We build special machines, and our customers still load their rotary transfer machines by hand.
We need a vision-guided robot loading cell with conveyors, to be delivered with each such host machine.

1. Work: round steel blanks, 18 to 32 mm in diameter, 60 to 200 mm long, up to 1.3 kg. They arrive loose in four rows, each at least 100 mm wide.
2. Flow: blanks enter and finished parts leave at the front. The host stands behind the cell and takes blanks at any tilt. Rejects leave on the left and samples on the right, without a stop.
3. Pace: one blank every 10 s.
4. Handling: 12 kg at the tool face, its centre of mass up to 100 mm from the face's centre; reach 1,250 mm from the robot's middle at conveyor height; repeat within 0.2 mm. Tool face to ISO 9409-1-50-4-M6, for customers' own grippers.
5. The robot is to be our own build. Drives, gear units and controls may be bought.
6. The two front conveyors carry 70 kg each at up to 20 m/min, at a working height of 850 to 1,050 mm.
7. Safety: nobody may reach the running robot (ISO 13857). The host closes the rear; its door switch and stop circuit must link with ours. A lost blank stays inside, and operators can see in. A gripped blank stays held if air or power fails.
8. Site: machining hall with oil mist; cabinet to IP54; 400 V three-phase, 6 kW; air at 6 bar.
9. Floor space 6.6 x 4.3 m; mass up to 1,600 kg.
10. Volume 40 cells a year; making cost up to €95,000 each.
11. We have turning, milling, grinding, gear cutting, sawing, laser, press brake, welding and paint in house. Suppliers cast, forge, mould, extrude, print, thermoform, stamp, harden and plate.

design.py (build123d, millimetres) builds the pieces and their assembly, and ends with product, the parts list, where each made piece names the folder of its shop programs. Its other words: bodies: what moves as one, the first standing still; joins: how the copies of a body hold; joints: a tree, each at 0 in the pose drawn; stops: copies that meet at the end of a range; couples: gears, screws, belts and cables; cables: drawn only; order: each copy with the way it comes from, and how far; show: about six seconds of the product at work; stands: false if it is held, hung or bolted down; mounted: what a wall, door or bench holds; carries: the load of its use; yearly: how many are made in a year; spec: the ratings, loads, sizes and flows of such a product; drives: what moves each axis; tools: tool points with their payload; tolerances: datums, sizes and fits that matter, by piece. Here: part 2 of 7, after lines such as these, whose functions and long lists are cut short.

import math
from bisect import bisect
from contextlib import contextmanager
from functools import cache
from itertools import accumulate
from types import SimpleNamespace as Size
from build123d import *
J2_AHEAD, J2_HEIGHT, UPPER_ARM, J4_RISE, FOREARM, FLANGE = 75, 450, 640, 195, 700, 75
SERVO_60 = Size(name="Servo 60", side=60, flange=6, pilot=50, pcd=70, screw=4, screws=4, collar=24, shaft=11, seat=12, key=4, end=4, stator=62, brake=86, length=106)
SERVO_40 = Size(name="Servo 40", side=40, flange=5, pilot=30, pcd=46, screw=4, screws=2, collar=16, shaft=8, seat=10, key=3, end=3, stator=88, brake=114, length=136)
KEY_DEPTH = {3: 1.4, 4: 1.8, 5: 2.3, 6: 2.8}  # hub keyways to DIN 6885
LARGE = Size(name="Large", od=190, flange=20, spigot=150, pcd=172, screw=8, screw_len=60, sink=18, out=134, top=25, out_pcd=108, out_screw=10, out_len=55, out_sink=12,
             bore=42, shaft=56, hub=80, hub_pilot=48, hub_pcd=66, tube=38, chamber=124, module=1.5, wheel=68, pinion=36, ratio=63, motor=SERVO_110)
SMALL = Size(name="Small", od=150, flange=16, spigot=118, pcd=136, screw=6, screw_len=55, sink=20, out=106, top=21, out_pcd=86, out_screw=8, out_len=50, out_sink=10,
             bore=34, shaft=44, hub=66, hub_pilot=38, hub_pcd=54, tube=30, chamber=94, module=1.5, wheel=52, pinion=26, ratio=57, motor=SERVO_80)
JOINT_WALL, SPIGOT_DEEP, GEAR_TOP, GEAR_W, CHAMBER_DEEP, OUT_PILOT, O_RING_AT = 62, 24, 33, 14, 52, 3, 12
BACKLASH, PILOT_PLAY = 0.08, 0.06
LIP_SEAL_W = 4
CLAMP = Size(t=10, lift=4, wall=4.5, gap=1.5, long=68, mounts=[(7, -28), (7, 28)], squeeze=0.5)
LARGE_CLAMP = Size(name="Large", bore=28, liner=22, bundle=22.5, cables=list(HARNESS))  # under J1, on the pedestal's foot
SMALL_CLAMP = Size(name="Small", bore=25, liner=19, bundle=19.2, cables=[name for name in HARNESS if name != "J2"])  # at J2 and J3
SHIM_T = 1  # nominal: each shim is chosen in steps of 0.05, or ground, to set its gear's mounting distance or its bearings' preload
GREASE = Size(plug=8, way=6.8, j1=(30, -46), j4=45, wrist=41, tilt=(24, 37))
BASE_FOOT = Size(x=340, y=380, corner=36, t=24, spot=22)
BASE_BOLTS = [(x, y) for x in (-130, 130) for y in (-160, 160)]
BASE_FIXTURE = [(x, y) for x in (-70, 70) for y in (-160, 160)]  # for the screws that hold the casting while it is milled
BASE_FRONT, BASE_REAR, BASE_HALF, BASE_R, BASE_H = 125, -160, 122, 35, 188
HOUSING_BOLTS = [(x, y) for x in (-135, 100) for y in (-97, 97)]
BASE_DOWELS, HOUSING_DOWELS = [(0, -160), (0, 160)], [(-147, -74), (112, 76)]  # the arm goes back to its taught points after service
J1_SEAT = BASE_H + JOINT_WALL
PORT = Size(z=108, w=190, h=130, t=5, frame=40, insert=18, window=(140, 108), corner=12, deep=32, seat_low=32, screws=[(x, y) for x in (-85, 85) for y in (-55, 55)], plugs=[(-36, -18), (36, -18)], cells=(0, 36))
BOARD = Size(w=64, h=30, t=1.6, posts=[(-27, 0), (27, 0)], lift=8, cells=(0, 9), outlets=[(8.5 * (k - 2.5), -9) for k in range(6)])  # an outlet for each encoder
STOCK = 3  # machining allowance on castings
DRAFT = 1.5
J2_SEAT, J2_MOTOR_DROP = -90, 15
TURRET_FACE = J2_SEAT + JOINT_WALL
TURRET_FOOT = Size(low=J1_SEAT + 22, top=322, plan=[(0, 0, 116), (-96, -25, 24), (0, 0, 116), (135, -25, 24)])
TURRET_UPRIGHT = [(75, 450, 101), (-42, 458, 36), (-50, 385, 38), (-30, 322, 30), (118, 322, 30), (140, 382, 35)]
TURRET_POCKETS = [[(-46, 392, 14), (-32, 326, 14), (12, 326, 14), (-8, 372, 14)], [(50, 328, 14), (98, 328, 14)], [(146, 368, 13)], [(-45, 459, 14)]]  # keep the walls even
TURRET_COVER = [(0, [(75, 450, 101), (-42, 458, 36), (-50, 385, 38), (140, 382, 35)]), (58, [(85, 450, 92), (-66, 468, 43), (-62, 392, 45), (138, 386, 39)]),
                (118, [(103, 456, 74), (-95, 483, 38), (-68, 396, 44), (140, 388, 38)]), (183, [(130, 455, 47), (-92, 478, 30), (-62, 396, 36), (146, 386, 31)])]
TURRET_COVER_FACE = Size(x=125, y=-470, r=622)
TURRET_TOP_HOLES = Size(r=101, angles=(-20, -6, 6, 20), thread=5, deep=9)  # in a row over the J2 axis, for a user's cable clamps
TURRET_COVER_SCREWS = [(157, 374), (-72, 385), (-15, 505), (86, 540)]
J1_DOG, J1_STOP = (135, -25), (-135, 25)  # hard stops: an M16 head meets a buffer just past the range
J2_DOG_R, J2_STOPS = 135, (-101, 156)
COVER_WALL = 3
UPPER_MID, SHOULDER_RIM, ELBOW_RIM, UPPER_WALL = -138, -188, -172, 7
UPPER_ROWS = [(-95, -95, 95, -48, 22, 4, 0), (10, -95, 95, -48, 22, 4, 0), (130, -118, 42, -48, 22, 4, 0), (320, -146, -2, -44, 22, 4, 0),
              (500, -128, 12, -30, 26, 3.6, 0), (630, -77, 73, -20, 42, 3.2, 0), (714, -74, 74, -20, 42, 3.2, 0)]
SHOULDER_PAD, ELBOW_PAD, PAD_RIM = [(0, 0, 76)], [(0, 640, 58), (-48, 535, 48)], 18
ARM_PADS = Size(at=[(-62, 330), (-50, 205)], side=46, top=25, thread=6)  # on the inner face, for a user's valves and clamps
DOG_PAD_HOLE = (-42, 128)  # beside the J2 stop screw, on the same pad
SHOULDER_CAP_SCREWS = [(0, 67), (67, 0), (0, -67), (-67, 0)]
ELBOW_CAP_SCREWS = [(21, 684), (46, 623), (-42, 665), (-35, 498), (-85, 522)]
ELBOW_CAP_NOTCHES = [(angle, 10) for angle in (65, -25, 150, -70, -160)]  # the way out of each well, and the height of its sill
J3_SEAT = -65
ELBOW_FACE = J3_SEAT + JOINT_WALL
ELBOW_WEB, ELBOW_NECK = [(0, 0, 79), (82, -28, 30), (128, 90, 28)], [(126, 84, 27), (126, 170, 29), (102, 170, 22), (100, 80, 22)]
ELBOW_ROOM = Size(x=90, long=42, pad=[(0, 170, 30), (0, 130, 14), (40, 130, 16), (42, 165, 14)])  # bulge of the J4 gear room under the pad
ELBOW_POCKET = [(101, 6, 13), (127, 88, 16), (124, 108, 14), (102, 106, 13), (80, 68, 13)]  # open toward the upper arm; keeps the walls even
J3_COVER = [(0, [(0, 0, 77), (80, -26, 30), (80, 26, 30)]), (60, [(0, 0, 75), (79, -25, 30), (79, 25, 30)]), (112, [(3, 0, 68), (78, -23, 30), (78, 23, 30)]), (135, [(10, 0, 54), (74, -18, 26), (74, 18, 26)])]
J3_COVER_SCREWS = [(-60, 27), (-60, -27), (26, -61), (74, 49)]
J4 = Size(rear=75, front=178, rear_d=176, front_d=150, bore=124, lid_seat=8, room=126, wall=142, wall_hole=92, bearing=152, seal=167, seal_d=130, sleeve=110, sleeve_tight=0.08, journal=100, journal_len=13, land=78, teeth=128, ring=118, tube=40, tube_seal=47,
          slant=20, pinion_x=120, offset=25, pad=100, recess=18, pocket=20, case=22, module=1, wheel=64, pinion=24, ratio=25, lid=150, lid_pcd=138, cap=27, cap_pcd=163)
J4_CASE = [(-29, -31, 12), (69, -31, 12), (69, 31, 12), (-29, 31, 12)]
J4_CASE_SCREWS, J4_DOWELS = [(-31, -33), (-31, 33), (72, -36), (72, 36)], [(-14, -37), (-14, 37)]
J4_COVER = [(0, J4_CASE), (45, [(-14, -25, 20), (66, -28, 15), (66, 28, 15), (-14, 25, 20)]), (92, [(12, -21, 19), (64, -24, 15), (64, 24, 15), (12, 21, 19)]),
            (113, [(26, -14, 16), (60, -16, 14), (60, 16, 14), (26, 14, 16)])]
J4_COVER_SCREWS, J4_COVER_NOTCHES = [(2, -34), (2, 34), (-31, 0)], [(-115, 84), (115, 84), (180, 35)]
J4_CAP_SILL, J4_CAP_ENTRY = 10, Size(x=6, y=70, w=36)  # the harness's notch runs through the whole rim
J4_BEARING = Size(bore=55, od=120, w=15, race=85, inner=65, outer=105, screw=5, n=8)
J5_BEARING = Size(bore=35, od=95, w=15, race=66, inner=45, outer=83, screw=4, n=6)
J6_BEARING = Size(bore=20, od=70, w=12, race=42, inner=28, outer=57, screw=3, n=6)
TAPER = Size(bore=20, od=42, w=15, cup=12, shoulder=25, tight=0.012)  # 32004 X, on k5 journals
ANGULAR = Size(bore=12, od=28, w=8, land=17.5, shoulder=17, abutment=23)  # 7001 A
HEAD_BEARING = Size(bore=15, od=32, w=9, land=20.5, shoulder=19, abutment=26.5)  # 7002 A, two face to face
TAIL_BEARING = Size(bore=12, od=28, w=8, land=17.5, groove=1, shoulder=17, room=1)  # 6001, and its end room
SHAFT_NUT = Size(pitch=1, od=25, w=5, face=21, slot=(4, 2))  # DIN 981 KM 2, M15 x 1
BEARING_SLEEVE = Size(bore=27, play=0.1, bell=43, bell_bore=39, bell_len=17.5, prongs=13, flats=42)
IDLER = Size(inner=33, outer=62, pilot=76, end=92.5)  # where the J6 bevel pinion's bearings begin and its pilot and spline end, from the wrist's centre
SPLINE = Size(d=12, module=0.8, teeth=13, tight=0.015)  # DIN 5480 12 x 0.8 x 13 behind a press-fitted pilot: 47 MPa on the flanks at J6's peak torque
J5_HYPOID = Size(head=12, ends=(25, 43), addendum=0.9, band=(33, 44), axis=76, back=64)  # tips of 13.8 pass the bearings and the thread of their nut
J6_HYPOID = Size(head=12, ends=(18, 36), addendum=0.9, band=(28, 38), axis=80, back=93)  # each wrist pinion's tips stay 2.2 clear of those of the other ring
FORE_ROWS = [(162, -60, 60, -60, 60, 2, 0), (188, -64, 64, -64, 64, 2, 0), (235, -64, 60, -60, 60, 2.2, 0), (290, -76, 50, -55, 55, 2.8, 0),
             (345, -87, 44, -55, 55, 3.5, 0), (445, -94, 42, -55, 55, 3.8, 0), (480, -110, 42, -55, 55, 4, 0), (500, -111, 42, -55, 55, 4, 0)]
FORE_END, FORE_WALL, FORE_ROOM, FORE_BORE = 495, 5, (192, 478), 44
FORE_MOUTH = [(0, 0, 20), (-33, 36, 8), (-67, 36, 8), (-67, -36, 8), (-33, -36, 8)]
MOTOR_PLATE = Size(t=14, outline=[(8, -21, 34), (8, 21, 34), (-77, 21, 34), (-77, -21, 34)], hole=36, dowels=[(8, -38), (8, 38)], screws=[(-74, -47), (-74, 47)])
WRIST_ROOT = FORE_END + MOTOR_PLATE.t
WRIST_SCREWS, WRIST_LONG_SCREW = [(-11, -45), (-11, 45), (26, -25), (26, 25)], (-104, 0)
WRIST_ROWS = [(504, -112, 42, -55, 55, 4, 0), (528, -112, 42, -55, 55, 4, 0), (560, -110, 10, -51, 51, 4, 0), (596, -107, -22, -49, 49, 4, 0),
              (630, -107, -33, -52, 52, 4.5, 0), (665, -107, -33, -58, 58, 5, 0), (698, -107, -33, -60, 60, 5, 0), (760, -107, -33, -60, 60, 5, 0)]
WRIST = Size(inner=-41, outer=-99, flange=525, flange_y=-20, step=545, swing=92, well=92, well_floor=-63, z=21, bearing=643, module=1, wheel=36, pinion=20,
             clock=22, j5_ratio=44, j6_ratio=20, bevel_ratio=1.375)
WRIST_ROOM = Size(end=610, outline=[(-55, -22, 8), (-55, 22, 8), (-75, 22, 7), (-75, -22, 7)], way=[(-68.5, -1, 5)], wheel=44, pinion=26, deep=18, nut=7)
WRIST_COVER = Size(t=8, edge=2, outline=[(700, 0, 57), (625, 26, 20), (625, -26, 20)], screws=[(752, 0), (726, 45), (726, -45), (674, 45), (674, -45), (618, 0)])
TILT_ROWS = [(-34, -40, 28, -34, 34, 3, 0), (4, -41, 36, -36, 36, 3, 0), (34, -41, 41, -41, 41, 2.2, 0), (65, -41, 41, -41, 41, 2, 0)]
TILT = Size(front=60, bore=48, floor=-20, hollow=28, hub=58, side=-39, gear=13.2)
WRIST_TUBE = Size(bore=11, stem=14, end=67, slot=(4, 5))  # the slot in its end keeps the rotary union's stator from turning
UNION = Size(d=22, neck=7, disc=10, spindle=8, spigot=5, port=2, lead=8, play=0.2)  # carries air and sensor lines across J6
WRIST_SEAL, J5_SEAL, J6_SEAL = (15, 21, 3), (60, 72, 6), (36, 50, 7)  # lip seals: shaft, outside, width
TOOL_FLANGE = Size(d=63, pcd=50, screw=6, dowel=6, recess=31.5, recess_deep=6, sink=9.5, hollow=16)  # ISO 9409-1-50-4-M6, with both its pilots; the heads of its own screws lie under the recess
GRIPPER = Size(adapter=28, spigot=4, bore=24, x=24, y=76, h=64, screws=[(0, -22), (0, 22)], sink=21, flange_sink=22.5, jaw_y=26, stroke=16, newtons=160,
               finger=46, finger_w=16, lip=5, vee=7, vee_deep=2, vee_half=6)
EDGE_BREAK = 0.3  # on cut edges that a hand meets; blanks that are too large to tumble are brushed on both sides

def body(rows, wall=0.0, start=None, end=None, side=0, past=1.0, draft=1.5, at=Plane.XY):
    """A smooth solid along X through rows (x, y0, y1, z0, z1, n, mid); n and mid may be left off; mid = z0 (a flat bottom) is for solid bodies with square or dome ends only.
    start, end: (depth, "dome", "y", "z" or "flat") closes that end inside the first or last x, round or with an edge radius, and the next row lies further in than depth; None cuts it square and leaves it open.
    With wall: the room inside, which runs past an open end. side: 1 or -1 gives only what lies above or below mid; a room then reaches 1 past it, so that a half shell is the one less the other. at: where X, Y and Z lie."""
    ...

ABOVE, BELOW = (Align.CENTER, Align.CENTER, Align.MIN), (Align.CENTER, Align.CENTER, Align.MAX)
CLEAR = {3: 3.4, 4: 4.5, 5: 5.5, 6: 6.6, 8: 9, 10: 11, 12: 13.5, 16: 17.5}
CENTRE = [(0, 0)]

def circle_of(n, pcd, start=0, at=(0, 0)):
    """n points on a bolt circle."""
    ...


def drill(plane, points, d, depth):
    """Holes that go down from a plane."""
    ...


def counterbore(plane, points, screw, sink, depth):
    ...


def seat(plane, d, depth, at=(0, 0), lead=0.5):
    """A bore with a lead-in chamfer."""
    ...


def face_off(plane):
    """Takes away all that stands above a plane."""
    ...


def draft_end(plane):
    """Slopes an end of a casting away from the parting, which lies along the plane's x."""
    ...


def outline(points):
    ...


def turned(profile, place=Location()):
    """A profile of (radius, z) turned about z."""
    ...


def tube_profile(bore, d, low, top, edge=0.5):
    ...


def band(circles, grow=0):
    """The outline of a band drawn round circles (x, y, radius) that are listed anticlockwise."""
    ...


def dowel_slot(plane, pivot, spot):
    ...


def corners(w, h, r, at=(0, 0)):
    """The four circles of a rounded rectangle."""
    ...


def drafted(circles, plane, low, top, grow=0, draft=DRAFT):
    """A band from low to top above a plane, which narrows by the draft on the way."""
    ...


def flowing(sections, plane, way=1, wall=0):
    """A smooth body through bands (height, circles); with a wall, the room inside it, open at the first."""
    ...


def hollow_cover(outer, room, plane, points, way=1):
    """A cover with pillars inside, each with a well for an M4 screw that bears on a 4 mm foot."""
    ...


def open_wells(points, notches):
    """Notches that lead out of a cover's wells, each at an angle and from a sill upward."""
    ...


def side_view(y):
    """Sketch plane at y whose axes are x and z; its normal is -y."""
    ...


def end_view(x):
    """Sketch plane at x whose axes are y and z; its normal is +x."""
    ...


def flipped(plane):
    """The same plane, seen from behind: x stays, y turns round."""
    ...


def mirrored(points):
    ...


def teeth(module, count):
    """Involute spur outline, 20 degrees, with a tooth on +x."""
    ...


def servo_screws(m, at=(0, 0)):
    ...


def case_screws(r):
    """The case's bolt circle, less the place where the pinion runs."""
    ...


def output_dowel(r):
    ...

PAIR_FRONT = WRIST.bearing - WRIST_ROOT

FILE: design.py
PAIR_REAR = PAIR_FRONT - 2 * HEAD_BEARING.w
PINION_THREAD = (PAIR_FRONT + SHAFT_NUT.w + SHAFT_NUT.pitch, PAIR_FRONT - SHAFT_NUT.pitch)


def nut_thread(start, end, male=False):
    return [{"male": male, "d": HEAD_BEARING.bore, "pitch": SHAFT_NUT.pitch, "from": [0, 0, start], "to": [0, 0, end]}]


def wrist_pinion(h):
    """Hypoid pinion, shaft and spur wheel in one; z = 0 is the wrist's root."""
    rear, b, thread, head = TAIL_BEARING, HEAD_BEARING, PINION_THREAD[0], (h.head - BACKLASH) / 2
    tip, neck = (FOREARM - WRIST_ROOT - end for end in h.ends)
    shank_ = h.head / 2 - h.addendum / 2
    with BuildPart() as part:
        add(turned([(0, -rear.w), (rear.bore / 2 - 0.5, -rear.w), (rear.bore / 2, 0.5 - rear.w), (rear.bore / 2, 0), (rear.shoulder / 2, 0), (rear.shoulder / 2, PAIR_REAR - 6), (b.shoulder / 2, PAIR_REAR - 4),
                    (b.shoulder / 2, PAIR_REAR), (b.bore / 2, PAIR_REAR), (b.bore / 2, thread), (shank_, thread + 5), (shank_, neck - 1), (head, neck), (head, tip - 1), (head - 1, tip), (0, tip)]))
        extrude(Plane.XY.offset(3) * teeth(WRIST.module, WRIST.wheel), 8)
    return part.part


def make_j5_hypoid_pinion():
    return wrist_pinion(J5_HYPOID)


def make_j6_hypoid_pinion():
    return wrist_pinion(J6_HYPOID)


def make_j5_ring_gear():
    """z is measured from the wrist's centre, outward along the J5 axis; the J5 seal runs on its ground hub, and its web lies under the teeth's roots."""
    b, h, seat_, floor, hub, face = J5_BEARING, J5_HYPOID, ANGULAR.od / 2, ANGULAR.abutment / 2, J5_SEAL[0] / 2, J5_BEARING.w - WRIST.inner + SHIM_T
    pitch, (inner, outer), top = h.axis - h.head / 2, h.band, IDLER.outer + ANGULAR.w
    web = pitch - 2 * h.addendum
    with BuildPart() as part:
        add(turned([(floor, IDLER.inner + ANGULAR.w), (seat_, IDLER.inner + ANGULAR.w), (seat_, IDLER.inner), (b.bore / 2 - 0.5, IDLER.inner), (b.bore / 2, IDLER.inner + 0.5), (b.bore / 2, face),
                    (hub - 0.5, face), (hub, face + 0.5), (hub, h.back), (outer, h.back), (outer, pitch), (inner, pitch), (inner - 1, web), (b.bore / 2, web), (b.bore / 2, top),
                    (seat_, top), (seat_, IDLER.outer), (floor, IDLER.outer)]))
        counterbore(Plane.XY.offset(top), circle_of(b.n, b.inner, 180 / b.n), b.screw, 8, 14)
    return part.part


def spline(root, tip):
    """The outline of a shaft's teeth between two diameters; their flanks lean 30 degrees."""
    s, mean = SPLINE, SPLINE.d - 1.1 * SPLINE.module
    half_ = lambda d: 90 / s.teeth - math.degrees((d - mean) / mean * math.tan(math.radians(30)))
    return outline([circle_of(1, d, 360 * k / s.teeth + way * half_(d))[0] for k in range(s.teeth) for way, d in ((-1, root), (-1, tip), (1, tip), (1, root))])


def make_j6_ring_gear():
    """Its teeth look inward, and its web lies behind their roots."""
    h, s, low, pilot = J6_HYPOID, SPLINE, IDLER.outer + ANGULAR.w + SHIM_T, (SPLINE.d - SPLINE.tight) / 2
    pitch, (inner, outer) = h.axis + h.head / 2, h.band
    web = pitch + 2 * h.addendum
    with BuildPart() as part:
        add(turned([(0, IDLER.pilot + 1), (pilot, IDLER.pilot + 1), (pilot, low + 0.5), (pilot + 0.5, low), (10, low), (10, web), (inner - 1, web), (inner, pitch), (outer, pitch), (outer, h.back), (0, h.back)]))
        extrude(Plane.XY.offset(h.back) * spline(s.d - 2 * s.module, s.d - 0.05), low - h.back, mode=Mode.SUBTRACT)
    return part.part


def make_j6_bevel_pinion():
    s, shaft = SPLINE, ANGULAR.bore / 2
    with BuildPart() as part:
        add(turned([(0, 17.5), (12.3, 17.5), (16, 22.6), (16, 30), (9, IDLER.inner - SHIM_T), (shaft, IDLER.inner - SHIM_T), (shaft, IDLER.pilot), (0, IDLER.pilot)]))
        extrude(Plane.XY.offset(IDLER.pilot) * spline(s.d - 2.2 * s.module, s.d - 0.2 * s.module), IDLER.end - IDLER.pilot)
        drill(Plane.XY.offset(IDLER.end), CENTRE, 5, 15)
    return part.part


BEVEL_SEAT = TILT.front - J6_BEARING.w - SHIM_T


def make_j6_bevel_gear():
    """z is measured from the wrist's centre toward the flange; the J6 seal runs on its ground hub."""
    b, seat_, hub = J6_BEARING, BEVEL_SEAT, J6_SEAL[0] / 2
    with BuildPart() as part:
        add(turned([(TOOL_FLANGE.hollow / 2, TILT.gear), (17.5, TILT.gear), (22.6, 17), (22.6, 24), (hub, 27), (hub, seat_ - 0.5), (hub - 0.5, seat_), (b.bore / 2, seat_), (b.bore / 2, TILT.front + 1.5),
                    (b.bore / 2 - 0.5, TILT.front + 2), (TOOL_FLANGE.hollow / 2, TILT.front + 2)]))
        drill(Plane.XY.offset(seat_), circle_of(b.n, b.inner, 180 / b.n), b.screw, 9)
        drill(flipped(Plane.XY.offset(TILT.gear)), CENTRE, *WRIST_SEAL[1:])
    return part.part


def make_j4_seal():
    inner, outer = J4.sleeve / 2, J4.seal_d / 2
    with BuildPart() as part:
        add(turned([(outer, 0), (outer, 9.5), (outer - 0.5, 10), (inner + 2, 10), (inner, 6), (inner, 4), (inner + 3, 4), (inner + 4, 8), (outer - 2, 8), (outer - 2, 0)]))
    return part.part


# ================================================================ arm: spur gears, cable tubes and clamps
def pinion(module, count, m):
    with BuildPart() as part:
        extrude(teeth(module, count), m.seat)
        Hole(m.shaft / 2)
        Box(m.shaft / 2 + KEY_DEPTH[m.key], m.key, m.seat, align=(Align.MIN, Align.CENTER, Align.MIN), mode=Mode.SUBTRACT)
    return part.part


def centre_gear(r):
    with BuildPart() as part:
        extrude(teeth(r.module, r.wheel), GEAR_W)
        seat(flipped(Plane.XY), r.hub_pilot, GEAR_W)
        counterbore(Plane.XY.offset(GEAR_W), circle_of(4, r.hub_pcd, 45), 5, 6, GEAR_W)
    return part.part


def cable_tube(d, seat_, length):
    """Keeps the harness off the turning gears and out of their grease; pressed in at its collar, with a lip seal on its far end."""
    with BuildPart() as part:
        add(turned([(d / 2 - 1, -3), (d / 2 + 2.5, -3), (d / 2 + 2.5, 0), (d / 2 + 0.04, 0), (d / 2 + 0.04, seat_), (d / 2 - 0.05, seat_ + 1), (d / 2 - 0.05, length - 1.5),
                    (d / 2 - 0.6, length), (d / 2 - 2, length), (d / 2 - 2.5, length - 0.5), (d / 2 - 2.5, -1.5)]))
    return part.part


def gear_shim(b, od):
    """Lies between a gear and the inner ring of its crossed roller bearing, and sets the backlash."""
    with BuildPart() as part:
        Cylinder(od / 2, SHIM_T, align=ABOVE)
        Hole(b.bore / 2 + 0.2)
        drill(Plane.XY.offset(SHIM_T), circle_of(b.n, b.inner, 180 / b.n), CLEAR[b.screw], SHIM_T)
    return part.part


def make_j4_gear_shim():
    return gear_shim(J4_BEARING, J4.land)


def make_j5_gear_shim():
    return gear_shim(J5_BEARING, J5_SEAL[0] - 2)


def make_j6_gear_shim():
    return gear_shim(J6_BEARING, J6_SEAL[0])


def make_large_pinion():
    return pinion(LARGE.module, LARGE.pinion, LARGE.motor)


def make_small_pinion():
    return pinion(SMALL.module, SMALL.pinion, SMALL.motor)


def make_j4_pinion():
    return pinion(J4.module, J4.pinion, SERVO_60)


def make_wrist_pinion():
    return pinion(WRIST.module, WRIST.pinion, SERVO_40)


def make_large_centre_gear():
    return centre_gear(LARGE)


def make_small_centre_gear():
    return centre_gear(SMALL)


def make_large_cable_tube():
    return cable_tube(LARGE.tube, JOINT_WALL - CHAMBER_DEEP, JOINT_WALL + LARGE.top + LIP_SEAL_W + 2)


def make_small_cable_tube():
    return cable_tube(SMALL.tube, JOINT_WALL - CHAMBER_DEEP, JOINT_WALL + SMALL.top + LIP_SEAL_W + 2)


def make_j4_cable_tube():
    return cable_tube(J4.tube, 10, 108)


def make_wrist_cable_tube():
    """Leads the tool's lines from a flared mouth past the bevel gears, and closes their room; z is measured from the wrist's centre."""
    t, plug, floor, journal = WRIST_TUBE, TILT.hollow / 2 + 0.035, TILT.floor, WRIST_SEAL[0] / 2
    bore, stem = t.bore / 2, t.stem / 2
    with BuildPart() as part:
        add(turned([(bore, floor - 2), (bore + 1.5, floor - 6.5), (bore + 5.5, floor - 10), (plug - 0.5, floor - 10), (plug, floor - 9.5), (plug, floor), (16.5, floor), (16.5, floor + 2),
                    (journal, floor + 2), (journal, 18), (stem, 20), (stem, t.end), (bore, t.end)]))
        with Locations((0, 0, t.end)):
            Box(t.slot[0], 2 * t.stem, t.slot[1], align=BELOW, mode=Mode.SUBTRACT)
    return part.part


def make_bearing_sleeve():
    """The motor plate presses it on the outer rings of a wrist pinion's pair. Two prongs reach past the spur wheel, and the flats of the two sleeves keep each other from turning."""
    s, end = BEARING_SLEEVE, PAIR_REAR - SHIM_T
    stem = HEAD_BEARING.od - s.play
    with BuildPart() as part:
        add(turned([*tube_profile(s.bell_bore, s.bell, 0, s.bell_len, EDGE_BREAK)[:5], (stem / 2, s.bell_len), *tube_profile(s.bore, stem, 0, end)[3:], (s.bore / 2, s.prongs), (s.bell_bore / 2, s.prongs)]))
        Box(2 * s.bell, WRIST_ROOM.pinion, s.prongs, align=ABOVE, mode=Mode.SUBTRACT)  # way for the motor's pinion
        Box(2 * s.bell, s.flats, end, align=ABOVE, mode=Mode.INTERSECT)
    return part.part


def clamp_screws(c):
    """Across the gap, seen along x."""
    return [(way * (c.bore / 2 + 4), CLAMP.t / 2) for way in (-1, 1)]


def stand_screws(low=0):
    """Through the clamp stand into the back of the large clamp, whose underside lies at low; seen along x."""
    return [(y, low + CLAMP.t / 2) for _, y in CLAMP.mounts]


def harness_clamp(c):
    """Grips the harness, so that no twist or pull reaches the plugs: the large one on its stand, the small one on two sleeves over the collar of a cable tube."""
    back = c.bore / 2 + CLAMP.wall
    with BuildPart() as part:
        with BuildSketch():
            with Locations((back / 2, 0)):
                RectangleRounded(back, CLAMP.long, 1.5)
            Circle(c.bore / 2, mode=Mode.SUBTRACT)
        extrude(amount=CLAMP.t)
        if c is LARGE_CLAMP:
            drill(end_view(back), stand_screws(), 4, back)
        else:
            drill(Plane.XY.offset(CLAMP.t), CLAMP.mounts, CLEAR[4], CLAMP.t)
        drill(end_view(back), clamp_screws(c), 4, back)
    return part.part


def clamp_cap(c):
    back = c.bore / 2 + CLAMP.wall
    with BuildPart() as part:
        with BuildSketch():
            with Locations((-(back + CLAMP.gap) / 2, 0)):
                RectangleRounded(back - CLAMP.gap, c.bore + 20, 1.5)
            Circle(c.bore / 2, mode=Mode.SUBTRACT)
        extrude(amount=CLAMP.t)
        drill(end_view(0), clamp_screws(c), CLEAR[4], back)
    return part.part


def make_large_harness_clamp():
    return harness_clamp(LARGE_CLAMP)


def make_small_harness_clamp():
    return harness_clamp(SMALL_CLAMP)


def make_large_clamp_cap():
    return clamp_cap(LARGE_CLAMP)


def make_small_clamp_cap():
    return clamp_cap(SMALL_CLAMP)


# ================================================================ arm: links
J1_PLANE = Plane((0, 0, J1_SEAT), x_dir=(-1, 0, 0), z_dir=(0, 0, 1))
J2_PLANE = Plane((J2_AHEAD, J2_SEAT, J2_HEIGHT), x_dir=Vector(-1, 0, 0).rotate(Axis.Y, -J2_MOTOR_DROP), z_dir=(0, -1, 0))
J3_PLANE = side_view(J3_SEAT)
J1_OUTPUT, J2_OUTPUT, J3_OUTPUT = Plane.XY.offset(J1_SEAT), side_view(J2_SEAT), side_view(J3_SEAT).shift_origin((0, J3_SEAT, UPPER_ARM))
PORT_PLANE = Plane((BASE_REAR, 0, PORT.z), x_dir=(0, -1, 0), z_dir=(-1, 0, 0))
PLATE_PLANE = PORT_PLANE.offset(PORT.frame)
J4_OUT = Vector(0, 1, 0).rotate(Axis.X, -J4.slant)
J4_UP = Vector(0, 0, 1).rotate(Axis.X, -J4.slant)
J4_PAD = Plane(Vector(J4.pinion_x, 0, J4_RISE) + J4_OUT * J4.pad + J4_UP * J4.offset, x_dir=-J4_UP, z_dir=J4_OUT)
J4_FRONT = end_view(J4.front).shift_origin((J4.front, 0, J4_RISE))
J4_REAR = flipped(J4_FRONT.offset(J4.rear - J4.front))
J4_CENTRES = J4.module * (J4.wheel + J4.pinion) / 2
J2_STOP_POINTS = [(J2_AHEAD + J2_DOG_R * math.sin(math.radians(a)), J2_HEIGHT + J2_DOG_R * math.cos(math.radians(a))) for a in J2_STOPS]
BASE_OUTLINE = corners(BASE_FRONT - BASE_REAR, 2 * BASE_HALF, BASE_R, ((BASE_FRONT + BASE_REAR) / 2, 0))
J1_PLUGS = [Plane((way * GREASE.j1[0], way * BASE_HALF, J1_SEAT + GREASE.j1[1]), z_dir=(0, way, 0)) for way in (-1, 1)]
J4_PLUGS, WRIST_PLUGS = circle_of(2, 2 * GREASE.j4), circle_of(2, 2 * GREASE.wrist, 90, (FOREARM, 0))
BASE_ROOM = corners(264, 226, 85, (-16, 0))
TILT_PLUGS = [Plane((GREASE.tilt[0], 0, way * GREASE.tilt[1]), z_dir=(0, 0, way)) for way in (-1, 1)]
WRIST_SHAFTS = [(-J5_HYPOID.axis, WRIST.z), (-J6_HYPOID.axis, -WRIST.z)]
WRIST_MOTORS = [(y + WRIST.module * (WRIST.wheel + WRIST.pinion) / 2, z) for y, z in WRIST_SHAFTS]


def centres(r):
    return r.module * (r.wheel + r.pinion) / 2


def joint_housing(plane, r, clamp=True):
    """Reducer seat, gear chamber and motor seat of a main axis."""
    back, motor = flipped(plane.offset(-JOINT_WALL)), (centres(r), 0)
    seat(plane, r.spigot, SPIGOT_DEEP + 3, lead=1)
    drill(plane, CENTRE, r.chamber, CHAMBER_DEEP)
    seat(back, r.tube, JOINT_WALL)
    seat(back, r.motor.pilot, 4, motor)
    drill(back, [motor], r.module * (r.pinion + 6), JOINT_WALL - SPIGOT_DEEP - 1)
    drill(back, servo_screws(r.motor, motor), r.motor.screw, 16)
    if clamp:
        drill(back, CLAMP.mounts, 4, JOINT_WALL - CHAMBER_DEEP)
    counterbore(back, case_screws(r), r.screw, r.sink, JOINT_WALL)


def output_seat(plane, r, through):
    """Pilot, bolt circle, dowel slot, seal seat and cable way of a link on a reducer's output."""
    face, floor = flipped(plane.offset(r.top - OUT_PILOT)), flipped(plane.offset(r.top))
    seat(face, r.out, OUT_PILOT)
    drill(floor, circle_of(8, r.out_pcd), r.out_screw, 24)
    dowel_slot(floor, *CENTRE, *mirrored(output_dowel(r)))
    seat(floor, r.tube + 10, LIP_SEAL_W + 0.5)
    drill(floor, CENTRE, r.tube + 4, through)


def grease_plugs(r):
    """On the motor's side of a gear chamber, under the cover."""
    return circle_of(3, 0.8 * r.chamber)[1:]


def cast_recesses(plane, r):
    """The reducer's seat and the gear chamber, cast with stock."""
    for d, deep in ((r.spigot, SPIGOT_DEEP + 3), (r.chamber, CHAMBER_DEEP)):
        add(drafted([(0, 0, d / 2 - STOCK)], plane, STOCK + 1, STOCK - deep, draft=3), mode=Mode.SUBTRACT)


def base_outer():
    foot = BASE_FOOT
    with BuildPart() as part:
        with BuildSketch(Plane.XY.offset(-STOCK)):
            Rectangle(foot.x + 2, foot.y + 2)
            chamfer(vertices(), foot.corner)
            fillet(vertices(), 12)
        extrude(amount=foot.t + STOCK, taper=2)
        add(drafted([(x - 3 * (x < 0), y, r) for x, y, r in BASE_OUTLINE], Plane.XY, 10, BASE_H + STOCK, 5))
    return part.part


def base_core():
    """The hollow, with a print above and below."""
    return drafted(BASE_ROOM, Plane.XY, -STOCK, BASE_H + STOCK + 20, 4) + drafted(BASE_ROOM, Plane.XY, -STOCK, -STOCK - 30, 4)


def make_base():
    with BuildPart() as part:
        add(base_outer())
        add(base_core(), mode=Mode.SUBTRACT)
        face_off(flipped(Plane.XY))
        face_off(Plane.XY.offset(BASE_H))
        with Locations(PORT_PLANE), Locations((0, PORT.seat_low - PORT.z)):  # seat of the connector plate's frame
            Box(300, 200, 20, align=(Align.CENTER, Align.MIN, Align.MIN), mode=Mode.SUBTRACT)
        extrude(PORT_PLANE * band(corners(*PORT.window, PORT.corner)), -PORT.deep, mode=Mode.SUBTRACT)
        drill(PORT_PLANE, PORT.screws, 5, 14)
        drill(Plane.XY.offset(BASE_H), HOUSING_BOLTS, 12, 26)
        drill(Plane.XY.offset(BASE_H), HOUSING_DOWELS, 8, 10)
        drill(flipped(Plane.XY), mirrored(BASE_DOWELS)[:1], 8, 12)
        dowel_slot(flipped(Plane.XY), *mirrored(BASE_DOWELS))
        drill(Plane.XY.offset(BASE_FOOT.t), BASE_BOLTS, CLEAR[16], BASE_FOOT.t)
        drill(Plane.XY.offset(BASE_FOOT.t), BASE_BOLTS, 34, BASE_FOOT.t - BASE_FOOT.spot)
        drill(flipped(Plane.XY), BASE_FIXTURE, CLEAR[6], BASE_FOOT.t)
        add([turned([(0, 0), (10, 0), (10, 4), (0, 4 + 10 / math.tan(math.radians(59)))], Pos(*spot)) for spot in BASE_FIXTURE], mode=Mode.SUBTRACT)
    return part.part


def make_j1_housing():
    top, under = Plane.XY.offset(J1_SEAT), flipped(Plane.XY.offset(BASE_H))
    with BuildPart() as part:
        extrude(top * band(BASE_OUTLINE), -JOINT_WALL)
        chamfer(part.edges().filter_by(Plane.XY), EDGE_BREAK)
        joint_housing(J1_PLANE, LARGE, clamp=False)
        counterbore(top, HOUSING_BOLTS, 12, 22, JOINT_WALL)
        drill(top, [J1_STOP], 16, 28)
        drill(under, mirrored(HOUSING_DOWELS)[:1], 8, 12)
        dowel_slot(under, *mirrored(HOUSING_DOWELS))
        for flank_ in J1_PLUGS:
            drill(flank_, CENTRE, GREASE.plug, 12)
            drill(flank_, CENTRE, GREASE.way, BASE_HALF - 48)
    return part.part


def turret_casting():
    parting, foot = TURRET_FACE + STOCK, TURRET_FOOT
    rise = 150 * math.tan(math.radians(DRAFT))
    low = foot.low - STOCK + 1.2  # the draft adds to the stock
    with BuildPart() as part:
        extrude(Plane.XY.offset(low - 10) * band(foot.plan), 80)
        wedge = [(parting - 150, low), (parting, low - rise), (parting + 150, low), (parting + 150, foot.top - rise), (parting, foot.top), (parting - 150, foot.top - rise)]
        extrude(end_view(0) * outline(wedge), 200, both=True, mode=Mode.INTERSECT)
        add(drafted(TURRET_UPRIGHT, side_view(parting), 0, JOINT_WALL + 2 * STOCK))
        face_off(side_view(J2_SEAT - STOCK))
        cast_recesses(J2_PLANE, LARGE)
        for pocket in TURRET_POCKETS:
            add(drafted(pocket, side_view(J2_SEAT), STOCK + 1, -39, draft=4), mode=Mode.SUBTRACT)
    return part.part

def make_turret():
    with BuildPart() as part:
        add(turret_casting())
        face_off(flipped(Plane.XY.offset(TURRET_FOOT.low)))
        face_off(J2_PLANE)
        with Locations((0, TURRET_FACE, TURRET_FOOT.top + 4)):  # face for the motor and its cover
            Box(500, 20, 300, align=(Align.CENTER, Align.MIN, Align.MIN), mode=Mode.SUBTRACT)
        joint_housing(J2_PLANE, LARGE)
        drill(flipped(J2_PLANE.offset(-JOINT_WALL)), grease_plugs(LARGE), GREASE.plug, JOINT_WALL - CHAMBER_DEEP)
        output_seat(J1_OUTPUT, LARGE, TURRET_FOOT.top - J1_SEAT - LARGE.top)
        drill(flipped(Plane.XY.offset(TURRET_FOOT.low)), mirrored([J1_DOG]), 16, 31)
        drill(side_view(J2_SEAT), J2_STOP_POINTS, 16, 28)
        drill(flipped(side_view(TURRET_FACE)), mirrored(TURRET_COVER_SCREWS), 4, 12)
        for angle in TURRET_TOP_HOLES.angles:
            rim = Pos(J2_AHEAD, J2_SEAT + JOINT_WALL / 2, J2_HEIGHT) * Rot(0, angle, 0) * Pos(0, 0, TURRET_TOP_HOLES.r)
            drill(Plane(rim), CENTRE, TURRET_TOP_HOLES.thread, TURRET_TOP_HOLES.deep)
    return part.part


UPPER_PLANE = Plane((0, UPPER_MID, 0), x_dir=(0, 0, 1), z_dir=(0, 1, 0))
UPPER_ENDS = dict(start=(95, "z"), end=(74, "z"), at=UPPER_PLANE)
SHOULDER_FACE, ELBOW_BOSS_FACE = J2_SEAT - LARGE.top + OUT_PILOT, J3_SEAT - SMALL.top + OUT_PILOT


@cache
def upper_arm_outer():
    mid = side_view(UPPER_MID)
    with BuildPart() as part:
        add(body(UPPER_ROWS, **UPPER_ENDS))
        add(drafted([(0, 0, 91), (-4, J2_DOG_R - 2, 26), (*DOG_PAD_HOLE, 20)], mid, -8, UPPER_MID - SHOULDER_FACE - STOCK, draft=2))
        add(drafted([(0, UPPER_ARM, 68)], mid, -8, UPPER_MID - ELBOW_BOSS_FACE - STOCK, draft=2))
        for spot in ARM_PADS.at:
            add(drafted(corners(ARM_PADS.side, ARM_PADS.side, 10, spot), mid, -12, -ARM_PADS.top, draft=8))
        for pad, rim in ((SHOULDER_PAD, SHOULDER_RIM), (ELBOW_PAD, ELBOW_RIM)):
            add(drafted(pad, mid, 8, UPPER_MID - rim + STOCK, 1, draft=2))
    return part.part


@cache
def upper_arm_core():
    """The hollow, with a print through each of the two openings."""
    mid = side_view(UPPER_MID)
    with BuildPart() as part:
        add(body(UPPER_ROWS, UPPER_WALL, **UPPER_ENDS))
        add(drafted([(0, 0, 72)], mid, -28, -3, draft=5), mode=Mode.SUBTRACT)
        add(drafted([(0, UPPER_ARM, 56)], mid, -48, -28, draft=5), mode=Mode.SUBTRACT)
        add(drafted([(0, J2_DOG_R, 19)], mid, -28, 0, draft=5), mode=Mode.SUBTRACT)  # boss for the stop screw
        for pad in (SHOULDER_PAD, ELBOW_PAD):
            add(drafted(pad, mid, 5, 80, 1 - PAD_RIM, draft=2))
    return part.part


def make_upper_arm():
    with BuildPart() as part:
        add(upper_arm_outer())
        add(upper_arm_core(), mode=Mode.SUBTRACT)
        face_off(side_view(SHOULDER_RIM))
        with Locations((0, ELBOW_RIM, UPPER_ARM)):
            Box(400, 10, 324, align=(Align.CENTER, Align.MAX, Align.CENTER), mode=Mode.SUBTRACT)
        face_off(flipped(side_view(ELBOW_BOSS_FACE)))
        with Locations((0, SHOULDER_FACE, 0)):
            Box(400, 10, 400, align=(Align.CENTER, Align.MIN, Align.CENTER), mode=Mode.SUBTRACT)
        output_seat(J2_OUTPUT, LARGE, 24)
        output_seat(J3_OUTPUT, SMALL, 28)
        drill(flipped(side_view(SHOULDER_FACE)), [(0, -J2_DOG_R)], 16, SHOULDER_FACE - UPPER_MID)
        drill(flipped(side_view(SHOULDER_FACE)), mirrored([DOG_PAD_HOLE]), ARM_PADS.thread, 14)
        drill(flipped(side_view(UPPER_MID + ARM_PADS.top)), mirrored(ARM_PADS.at), ARM_PADS.thread, 14)
        drill(side_view(SHOULDER_RIM), SHOULDER_CAP_SCREWS, 4, 12)
        drill(side_view(ELBOW_RIM), ELBOW_CAP_SCREWS, 4, 12)
    return part.part


@cache
def elbow_outer():
    rear, front = J4.rear - J4.front - 6, 6
    with BuildPart() as part:
        add(turned([(0, rear), (J4.rear_d / 2, rear), (J4.rear_d / 2 + 1, -60), (J4.front_d / 2 + 4, -14), (J4.front_d / 2 - 0.5, front), (0, front)], J4_FRONT.location))
        for end in (J4_FRONT, J4_REAR):
            draft_end(Plane(end.offset(5).origin, x_dir=(0, 0, 1), z_dir=end.z_dir))
        for web in (ELBOW_WEB, ELBOW_NECK):
            add(drafted(web, side_view(0), 0, STOCK - J3_SEAT))
        pad = drafted(corners(98, 134, 14, (J4.pinion_x + 2, J4_RISE - 28)), side_view(0), 0, -130)
        add(pad.split(J4_PAD.offset(STOCK), Keep.BOTTOM))
        add(turned([(0, STOCK + 1), (33, STOCK + 1), (24, -16), (0, -16)], J4_PAD.location), mode=Mode.SUBTRACT)
        cast_recesses(J3_PLANE, SMALL)
        add(drafted(ELBOW_POCKET, side_view(J3_SEAT), STOCK + 1, -39, draft=4), mode=Mode.SUBTRACT)
    return part.part


def elbow_core():
    bore, hole, front = (d / 2 - STOCK for d in (J4.bore, J4.wall_hole, J4_BEARING.od))
    lid, wall, bearing, room = J4.rear + J4.lid_seat - J4.front, J4.wall - J4.front, J4.bearing - J4.front + STOCK, J4.room / 2
    with BuildPart() as part:
        add(turned([(0, -150), (bore, -150), (bore, lid), (room, lid), (room, wall - 2), (room - 2, wall), (hole, wall), (hole, bearing), (front, bearing + 1), (front, 45), (0, 45)], J4_FRONT.location))
        for x in (J4.front + 44, J4.front - 149):
            draft_end(Plane((x, 0, 0), x_dir=(0, 0, 1), z_dir=(x - J4.pinion_x, 0, 0)))
        extrude(end_view(ELBOW_ROOM.x) * band(ELBOW_ROOM.pad), ELBOW_ROOM.long)
    return part.part


def make_elbow():
    b, bearing = J4_BEARING, J4_FRONT.offset(J4.bearing - J4.front)
    with BuildPart() as part:
        add(elbow_outer())
        add(elbow_core(), mode=Mode.SUBTRACT)
        face_off(J4_FRONT)
        face_off(J4_PAD)
        drill(J4_REAR.offset(60), CENTRE, J4.rear_d + 8, 60)
        with Locations((0, J3_SEAT, -100)):  # seat of the J3 reducer
            Box(400, 10, 200, align=(Align.CENTER, Align.MAX, Align.MIN), mode=Mode.SUBTRACT)
        with Locations((0, ELBOW_FACE, -100)):  # face for the J3 motor and its cover
            Box(400, 10, 186, align=(Align.CENTER, Align.MIN, Align.MIN), mode=Mode.SUBTRACT)
        joint_housing(J3_PLANE, SMALL)
        drill(flipped(J3_PLANE.offset(-JOINT_WALL)), grease_plugs(SMALL), GREASE.plug, JOINT_WALL - CHAMBER_DEEP)
        drill(flipped(side_view(ELBOW_FACE)), mirrored(J3_COVER_SCREWS), 4, 12)
        # J4: the lid's seat from behind, bearing and seal from the front; the ring gear's room stays as cast
        seat(J4_REAR, J4.bore, J4.lid_seat)
        drill(J4_REAR, circle_of(4, J4.lid_pcd, 45) + circle_of(4, J4.cap_pcd, 20), 4, 12)
        seat(J4_FRONT, J4.seal_d, J4.front - J4.seal)
        seat(J4_FRONT.offset(J4.seal - J4.front), b.od, b.w)
        drill(bearing, CENTRE, J4.wall_hole, J4.bearing - J4.wall)
        drill(bearing, circle_of(b.n, b.outer), b.screw, J4.bearing - J4.wall)
        # slanted pad of the J4 gear case
        drill(J4_PAD, CENTRE, 72, J4.recess)
        drill(J4_PAD, [(J4_CENTRES, 0)], 32, J4.pocket)
        seat(J4_PAD.offset(-J4.recess), TAPER.od, TAPER.w + SHIM_T)
        drill(J4_PAD, CENTRE, 30, 56)
        drill(J4_PAD, J4_CASE_SCREWS, 5, 14)
        drill(J4_PAD, J4_DOWELS, 5, 8)
    return part.part


def make_j4_gear_case():
    """Its blind bearing seat and the motor's flange close the gear room."""
    top, under, motor = Plane.XY.offset(J4.case), flipped(Plane.XY), (J4_CENTRES, 0)
    with BuildPart() as part:
        extrude(band(J4_CASE), J4.case)
        seat(under, TAPER.od, TAPER.w + SHIM_T)
        seat(top, SERVO_60.pilot, 3, motor)
        drill(top, [motor], 30, J4.case)
        drill(top, servo_screws(SERVO_60, motor) + J4_COVER_SCREWS, 4, 12)
        counterbore(top, J4_CASE_SCREWS, 5, 7, J4.case)
        drill(under, J4_DOWELS, 5, 10)
    return part.part


def make_j4_lid():
    with BuildPart() as part:
        add(turned([(J4.tube / 2, -6), (J4.bore / 2 - 0.6, -6), (J4.bore / 2 - 0.1, -5.5), (J4.bore / 2 - 0.1, 0), *tube_profile(J4.tube, J4.lid, 0, 4)[1:]]))
        drill(Plane.XY.offset(4), circle_of(4, J4.lid_pcd, 45), CLEAR[4], 4)
        drill(Plane.XY.offset(4), J4_PLUGS, GREASE.plug, 10)
    return part.part


@cache
def forearm_outer():
    with BuildPart() as part:
        add(body(FORE_ROWS))
        draft_end(flipped(end_view(J4.seal - 4)))
        draft_end(end_view(FORE_END + 4))
    return part.part


@cache
def forearm_core():
    start, end = FORE_ROOM
    with BuildPart() as part:
        add(body(FORE_ROWS, FORE_WALL))
        face_off(flipped(end_view(start)))
        face_off(end_view(end))
        extrude(end_view(start + 2) * band([(0, 0, FORE_BORE / 2 - STOCK)]), -70)
        extrude(end_view(end - 2) * band(FORE_MOUTH), 62)
        draft_end(flipped(end_view(start - 67)))
        draft_end(end_view(end + 59))
    return part.part


def make_forearm():
    b, root = J4_BEARING, flipped(end_view(J4.seal))
    with BuildPart() as part:
        add(forearm_outer())
        add(forearm_core(), mode=Mode.SUBTRACT)
        face_off(end_view(FORE_END))
        # hub on the bearing's inner ring, and the journal for the seal's sleeve
        add(turned([(0, 10), (80, 10), (80, -J4.journal_len), (J4.journal / 2, -J4.journal_len), (J4.journal / 2, -1.5), (J4.journal / 2 - 0.5, -1), (J4.land / 2, -1), (J4.land / 2, 0), (0, 0)], root.location), mode=Mode.SUBTRACT)
        seat(root, b.bore, 4)
        seat(root.offset(-4), J4.tube_seal, LIP_SEAL_W + 0.5)
        drill(root, CENTRE, FORE_BORE, FORE_ROOM[0] - J4.seal)
        drill(root, circle_of(b.n, b.inner, 180 / b.n), b.screw, 17)
        drill(end_view(FORE_END), WRIST_SCREWS + [WRIST_LONG_SCREW], 5, 14)
        drill(end_view(FORE_END), MOTOR_PLATE.dowels, 5, 10)
    return part.part


def make_motor_plate():
    """Carries the J5 and J6 motors; x and y are the forearm's y and z."""
    t, top, under = MOTOR_PLATE.t, Plane.XY.offset(MOTOR_PLATE.t), flipped(Plane.XY)
    with BuildPart() as part:
        extrude(band(MOTOR_PLATE.outline), t)
        chamfer(part.edges().filter_by(Plane.XY), EDGE_BREAK)
        Hole(MOTOR_PLATE.hole / 2)
        for shaft, motor in zip(WRIST_SHAFTS, WRIST_MOTORS):
            seat(top, TAIL_BEARING.od, TAIL_BEARING.w + TAIL_BEARING.room, shaft)
            seat(under, SERVO_40.pilot, 3, *mirrored([motor]))
            drill(top, servo_screws(SERVO_40, motor), 4, t)
        drill(top, WRIST_MOTORS, 24, t)
        drill(top, WRIST_SCREWS + [WRIST_LONG_SCREW], CLEAR[5], t)
        drill(top, MOTOR_PLATE.dowels, 5, t)
        counterbore(under, MOTOR_PLATE.screws, 4, 4.5, t)
    return part.part


@cache
def wrist_case_casting():
    with BuildPart() as part:
        add(body(WRIST_ROWS, end=(60, "y")))
        draft_end(flipped(end_view(WRIST_ROOT - 4)))
    return part.part


def wrist_case_core():
    """Grease room, J5 well and cable way, with their prints."""
    w, room, start = WRIST, WRIST_ROOM, WRIST_ROOT - 40
    well, neck = w.well / 2 - STOCK, J5_SEAL[1] / 2 - STOCK
    with BuildPart() as part:
        add(turned([(0, 5), (well, 5), (well, 53), (neck, 53), (neck, 66), (well, 66), (well, 128), (0, 128)], side_view(0).location * Pos(FOREARM, 0)))
        draft_end(flipped(side_view(-6)))
        draft_end(side_view(-127))
        extrude(end_view(start) * band(room.outline), room.end - start)
        extrude(end_view(room.end - 5) * band(room.way), FOREARM - room.end - 30)
        extrude(end_view(start) * band([(0, 0, MOTOR_PLATE.hole / 2 - STOCK)]), room.end - start)
        draft_end(flipped(end_view(start + 1)))
    return part.part


def make_wrist_case():
    w, b, root, centre = WRIST, J5_BEARING, flipped(end_view(WRIST_ROOT)), (FOREARM, 0)
    inner, outer = flipped(side_view(w.inner)), side_view(w.outer)
    with BuildPart() as part:
        add(wrist_case_casting())
        add(wrist_case_core(), mode=Mode.SUBTRACT)
        face_off(root)
        with Locations((w.step, w.outer, 0)):  # face for the gear cover
            Box(300, 30, 200, align=(Align.MIN, Align.MAX, Align.CENTER), mode=Mode.SUBTRACT)
        with Locations((w.flange, w.flange_y, 0)):  # seat of the flange screws
            Box(300, 80, 200, align=(Align.MIN, Align.MIN, Align.CENTER), mode=Mode.SUBTRACT)
        drill(inner.offset(30), [centre], 2 * w.swing, 30)
        seat(inner, b.od, b.w, centre)
        drill(outer, [centre], w.well, w.well_floor - w.outer)
        seat(side_view(w.well_floor), J5_SEAL[1], 10, centre)
        drill(inner.offset(-b.w), circle_of(b.n, b.outer, 0, centre), b.screw, 7)
        drill(outer, WRIST_COVER.screws, 4, 11)
        # spur pockets, shaft bores and cable way
        shafts = mirrored(WRIST_SHAFTS)
        drill(root, shafts, WRIST_ROOM.wheel, WRIST_ROOM.deep)
        drill(root, mirrored(WRIST_MOTORS), WRIST_ROOM.pinion, WRIST_ROOM.deep)
        drill(root, shafts, HEAD_BEARING.od, w.bearing + SHIM_T - WRIST_ROOT)
        drill(root, shafts, BEARING_SLEEVE.bore, PAIR_FRONT + WRIST_ROOM.nut)
        drill(root, shafts, 16, FOREARM - 25 - WRIST_ROOT)
        drill(root, CENTRE, MOTOR_PLATE.hole, w.flange - WRIST_ROOT)
        drill(root, WRIST_SCREWS, CLEAR[5], w.flange - WRIST_ROOT)
        drill(root, [WRIST_LONG_SCREW], CLEAR[5], w.step - WRIST_ROOT)
        drill(root, MOTOR_PLATE.dowels, 5, 8)
        drill(root, MOTOR_PLATE.screws, 4, 13)
    return part.part


def make_wrist_cover():
    c = WRIST_COVER
    with BuildPart() as part:
        extrude(band(c.outline), c.t)
        chamfer(part.faces().sort_by(Axis.Z)[-1].edges(), c.edge)
        drill(Plane.XY.offset(c.t), c.screws, CLEAR[4], c.t)
        drill(Plane.XY.offset(c.t), WRIST_PLUGS, GREASE.plug, c.t)
    return part.part


@cache
def tilt_housing_casting():
    with BuildPart() as part:
        add(body(TILT_ROWS, start=(34, "y")))
        add(turned([(0, 10), (TILT.hub / 2 + 2, 10), (TILT.hub / 2 + 2, 5 - WRIST.inner), (0, 5 - WRIST.inner)], side_view(0).location))
        draft_end(side_view(WRIST.inner - 4))
        draft_end(end_view(TILT.front + 4))
    return part.part


def tilt_housing_core():
    bore, hollow = TILT.bore / 2 - STOCK, TILT.hollow / 2 - STOCK
    with BuildPart() as part:
        add(turned([(0, -60), (hollow, -60), (hollow, TILT.floor + STOCK), (bore, TILT.floor + STOCK), (bore, 100), (0, 100)], end_view(0).location))
        draft_end(flipped(end_view(-59)))
        draft_end(end_view(99))
    return part.part


def make_tilt_housing():
    front, hub, b5, b6 = end_view(TILT.front), side_view(WRIST.inner), J5_BEARING, J6_BEARING
    relief = WRIST.inner - TILT.side
    with BuildPart() as part:
        add(tilt_housing_casting())
        face_off(front)
        add(turned([(0, 0), (TILT.hub / 2, 0), (TILT.hub / 2, relief), (100, relief), (100, 10), (0, 10)], hub.location), mode=Mode.SUBTRACT)
        seat(front, b6.od, b6.w)
        seat(front.offset(-b6.w), J6_SEAL[1], J6_SEAL[2] + 1)
        drill(front, CENTRE, TILT.bore, TILT.front - TILT.floor)
        for plug in TILT_PLUGS:
            drill(plug.offset(10), CENTRE, GREASE.plug, GREASE.tilt[1])
        drill(front, CENTRE, TILT.hollow, 100)
        drill(front.offset(-b6.w), circle_of(b6.n, b6.outer), b6.screw, 9)
        seat(hub, b5.bore, 26)
        drill(hub, circle_of(b5.n, b5.inner, 180 / b5.n + WRIST.clock), b5.screw, 12)
    return part.part


def make_tool_flange():
    """z = 0 is the tool's face."""
    f, b, t = TOOL_FLANGE, J6_BEARING, FLANGE - TILT.front
    with BuildPart() as part:
        add(turned([(0, -t), (19, -t), (19, 1 - t), *tube_profile(0, f.d, 1 - t, 0)[1:]]))
        seat(Plane.XY, f.recess, f.recess_deep)
        seat(flipped(Plane.XY.offset(-t)), b.bore, 2.5)
        Hole(f.hollow / 2)
        counterbore(Plane.XY, circle_of(b.n, b.inner, 180 / b.n), b.screw, f.sink, t)
        drill(Plane.XY, circle_of(4, f.pcd, 45), f.screw, t)
        drill(Plane.XY, circle_of(1, f.pcd), f.dowel, 6)
    return part.part


# ================================================================ arm: covers, printed at this yearly number
def make_turret_cover():
    rim, f = side_view(TURRET_FACE), TURRET_COVER_FACE
    face = lambda wall: Solid.make_cylinder(f.r - wall, 400, Plane((f.x, f.y, 250)))
    with BuildPart() as part:
        hollow_cover(*(flowing(TURRET_COVER, rim, -1, wall) & face(wall) for wall in (0, COVER_WALL)), rim, TURRET_COVER_SCREWS, -1)
        extrude(Plane.XY.offset(340) * band(corners(96, 80, 16, (14, -10))), 24, mode=Mode.SUBTRACT)  # the harness rises here
    return part.part


def make_j3_cover():
    rim = side_view(ELBOW_FACE)
    with BuildPart() as part:
        hollow_cover(flowing(J3_COVER, rim, -1), flowing(J3_COVER, rim, -1, COVER_WALL), rim, J3_COVER_SCREWS, -1)
        extrude(Plane.XY.offset(56) * band(corners(50, 92, 10, (22, ELBOW_FACE))), 30, mode=Mode.SUBTRACT)  # the harness leaves here
    return part.part


def make_j4_motor_cover():
    with BuildPart() as part:
        hollow_cover(flowing(J4_COVER, Plane.XY), flowing(J4_COVER, Plane.XY, wall=2.5), Plane.XY, J4_COVER_SCREWS)
        open_wells(J4_COVER_SCREWS, J4_COVER_NOTCHES)
        extrude(side_view(0) * band(corners(14, 44, 6, (-16, 0))), -60, mode=Mode.SUBTRACT)  # way for the motor's cable
    return part.part


def make_j4_cap():
    r, h, entry, spots = J4.rear_d / 2, J4.cap, J4_CAP_ENTRY, circle_of(4, J4.cap_pcd, 20)
    outer = turned([(0, 0), (r, 0), (r, 10), (r - 5, h - 6), (r - 14, h), (0, h)])
    room = turned([(0, -1), (r - 3, -1), (r - 3, 10), (r - 7.5, h - 8), (r - 15, h - 3), (27, h - 3), (27, h - 6), (0, h - 6)])
    with BuildPart() as part:
        hollow_cover(outer, room, Plane.XY, spots)
        open_wells(spots, [(math.degrees(math.atan2(y, x)), J4_CAP_SILL) for x, y in spots])
        Hole(24)
        extrude(band(corners(entry.w, r, 3, (entry.x, entry.y + r / 2))), h, mode=Mode.SUBTRACT)  # the harness enters here
    return part.part


def make_j4_bush():
    """Guards the mouth for a user's tool lines."""
    with BuildPart() as part:
        add(turned([(22.2, -8.5), (23.5, -8.5), (24.7, -6.4), (24.7, -6), (23.7, -6), (23.7, 0), (33, 0), (33, 2), (32, 3), (21, 3), (19, 1), (19, 0), (22.2, 0)]))
        with PolarLocations(24, 12):  # slits between the snap fingers
            Box(8, 2, 9, align=BELOW, mode=Mode.SUBTRACT)
    return part.part


def arm_cap(pad, screws, high, notches=()):
    sections = [(h * high, [(x, y, r - less) for x, y, r in pad]) for h, less in ((0, 0), (0.45, 3), (0.8, 10), (1, 22))]
    with BuildPart() as part:
        hollow_cover(flowing(sections, Plane.XY), flowing(sections, Plane.XY, wall=COVER_WALL + 0.5), Plane.XY, screws)
        open_wells(screws, notches)
    return part.part


def make_shoulder_cap():
    return arm_cap(SHOULDER_PAD, SHOULDER_CAP_SCREWS, 22)


def make_elbow_cap():
    return arm_cap(ELBOW_PAD, ELBOW_CAP_SCREWS, 24, ELBOW_CAP_NOTCHES)


# ================================================================ arm: connector plate
PLUG_SCREWS = [(-19, -30), (19, 30)]
CELL_SCREWS = [(-50, 0), (50, 0)]


def around(points, offsets):
    return [(x + u, y + v) for x, y in points for u, v in offsets]


def make_connector_frame():
    """Sets the connectors off from the J1 motor, so that their cables have room to bend."""
    with BuildPart() as part:
        with BuildSketch():
            RectangleRounded(PORT.w, PORT.h, 6)
            RectangleRounded(*PORT.window, PORT.corner, mode=Mode.SUBTRACT)
        extrude(amount=PORT.frame)
        drill(Plane.XY.offset(PORT.frame), PORT.screws, CLEAR[5], PORT.frame)
    return part.part


def make_connector_plate():
    top = Plane.XY.offset(PORT.t)
    with BuildPart() as part:
        with BuildSketch():
            RectangleRounded(PORT.w, PORT.h, 6)
            with Locations(*PORT.plugs):
                RectangleRounded(36, 44, 4, mode=Mode.SUBTRACT)
        extrude(amount=PORT.t)
        drill(top, PORT.screws, CLEAR[5], PORT.t)
        drill(top, around(PORT.plugs, PLUG_SCREWS) + around([PORT.cells], CELL_SCREWS), 4, PORT.t)
        drill(top, around([PORT.cells], BOARD.posts), 3, PORT.t)
        drill(top, [PORT.cells], 9, PORT.t)
    return part.part


def make_heavy_connector():
    with BuildPart() as part:
        extrude(band(corners(52, 70, 5)), 4)
        extrude(band(corners(46, 50, 6)), 56)
        chamfer(part.faces().sort_by(Axis.Z)[-1].edges(), 5)
        extrude(band(corners(34, 42, 4)), -PORT.insert)
        with Locations((-25, 0, 16), (25, 0, 16)):  # locking levers
            Box(5, 30, 18)
        with Locations(Plane((0, -25, 36), z_dir=(0, -1, 0))):  # gland
            Cylinder(13, 14, align=ABOVE)
        drill(Plane.XY.offset(4), PLUG_SCREWS, CLEAR[4], 4)
    return part.part


def make_cell_box():
    with BuildPart() as part:
        extrude(band(corners(112, 30, 4)), 4)
        extrude(band(corners(84, 32, 4)), 34)
        chamfer(part.faces().sort_by(Axis.Z)[-1].edges(), 2)
        drill(Plane.XY.offset(4), CELL_SCREWS, CLEAR[4], 4)
    return part.part


def make_board_post():
    with BuildPart() as part:
        with BuildSketch():
            RegularPolygon(2.75, 6, major_radius=False)
        extrude(amount=BOARD.lift)
        Cylinder(1.5, PORT.t, align=BELOW)
        drill(Plane.XY.offset(BOARD.lift), CENTRE, 3, 6)
    return part.part


def make_backup_board():
    """Feeds the six encoders from the cells while the controller is off."""
    with BuildPart() as part:
        Box(BOARD.w, BOARD.h, BOARD.t, align=ABOVE)
        drill(Plane.XY.offset(BOARD.t), BOARD.posts, 3.2, BOARD.t)
    return part.part


# ================================================================ gripper
GRIPPER_NAME = "parallel gripper actuator, closed by springs with 160 N a jaw, opened by its twin air cylinder at 6 bar, 32 mm stroke, with jaw position sensor 24 V"
UNION_NAME = "rotary union M5 with a push-in port for 4 mm hose, 10 bar, and four slip rings 24 V 2 A"
UNION_END = GRIPPER.adapter + FLANGE - WRIST_TUBE.end + UNION.spigot
JAW_SCREWS = [(-4, 0), (4, 0)]
JAW_PLANE = Plane((0, 5, GRIPPER.h + 8), x_dir=(1, 0, 0), z_dir=(0, 1, 0))
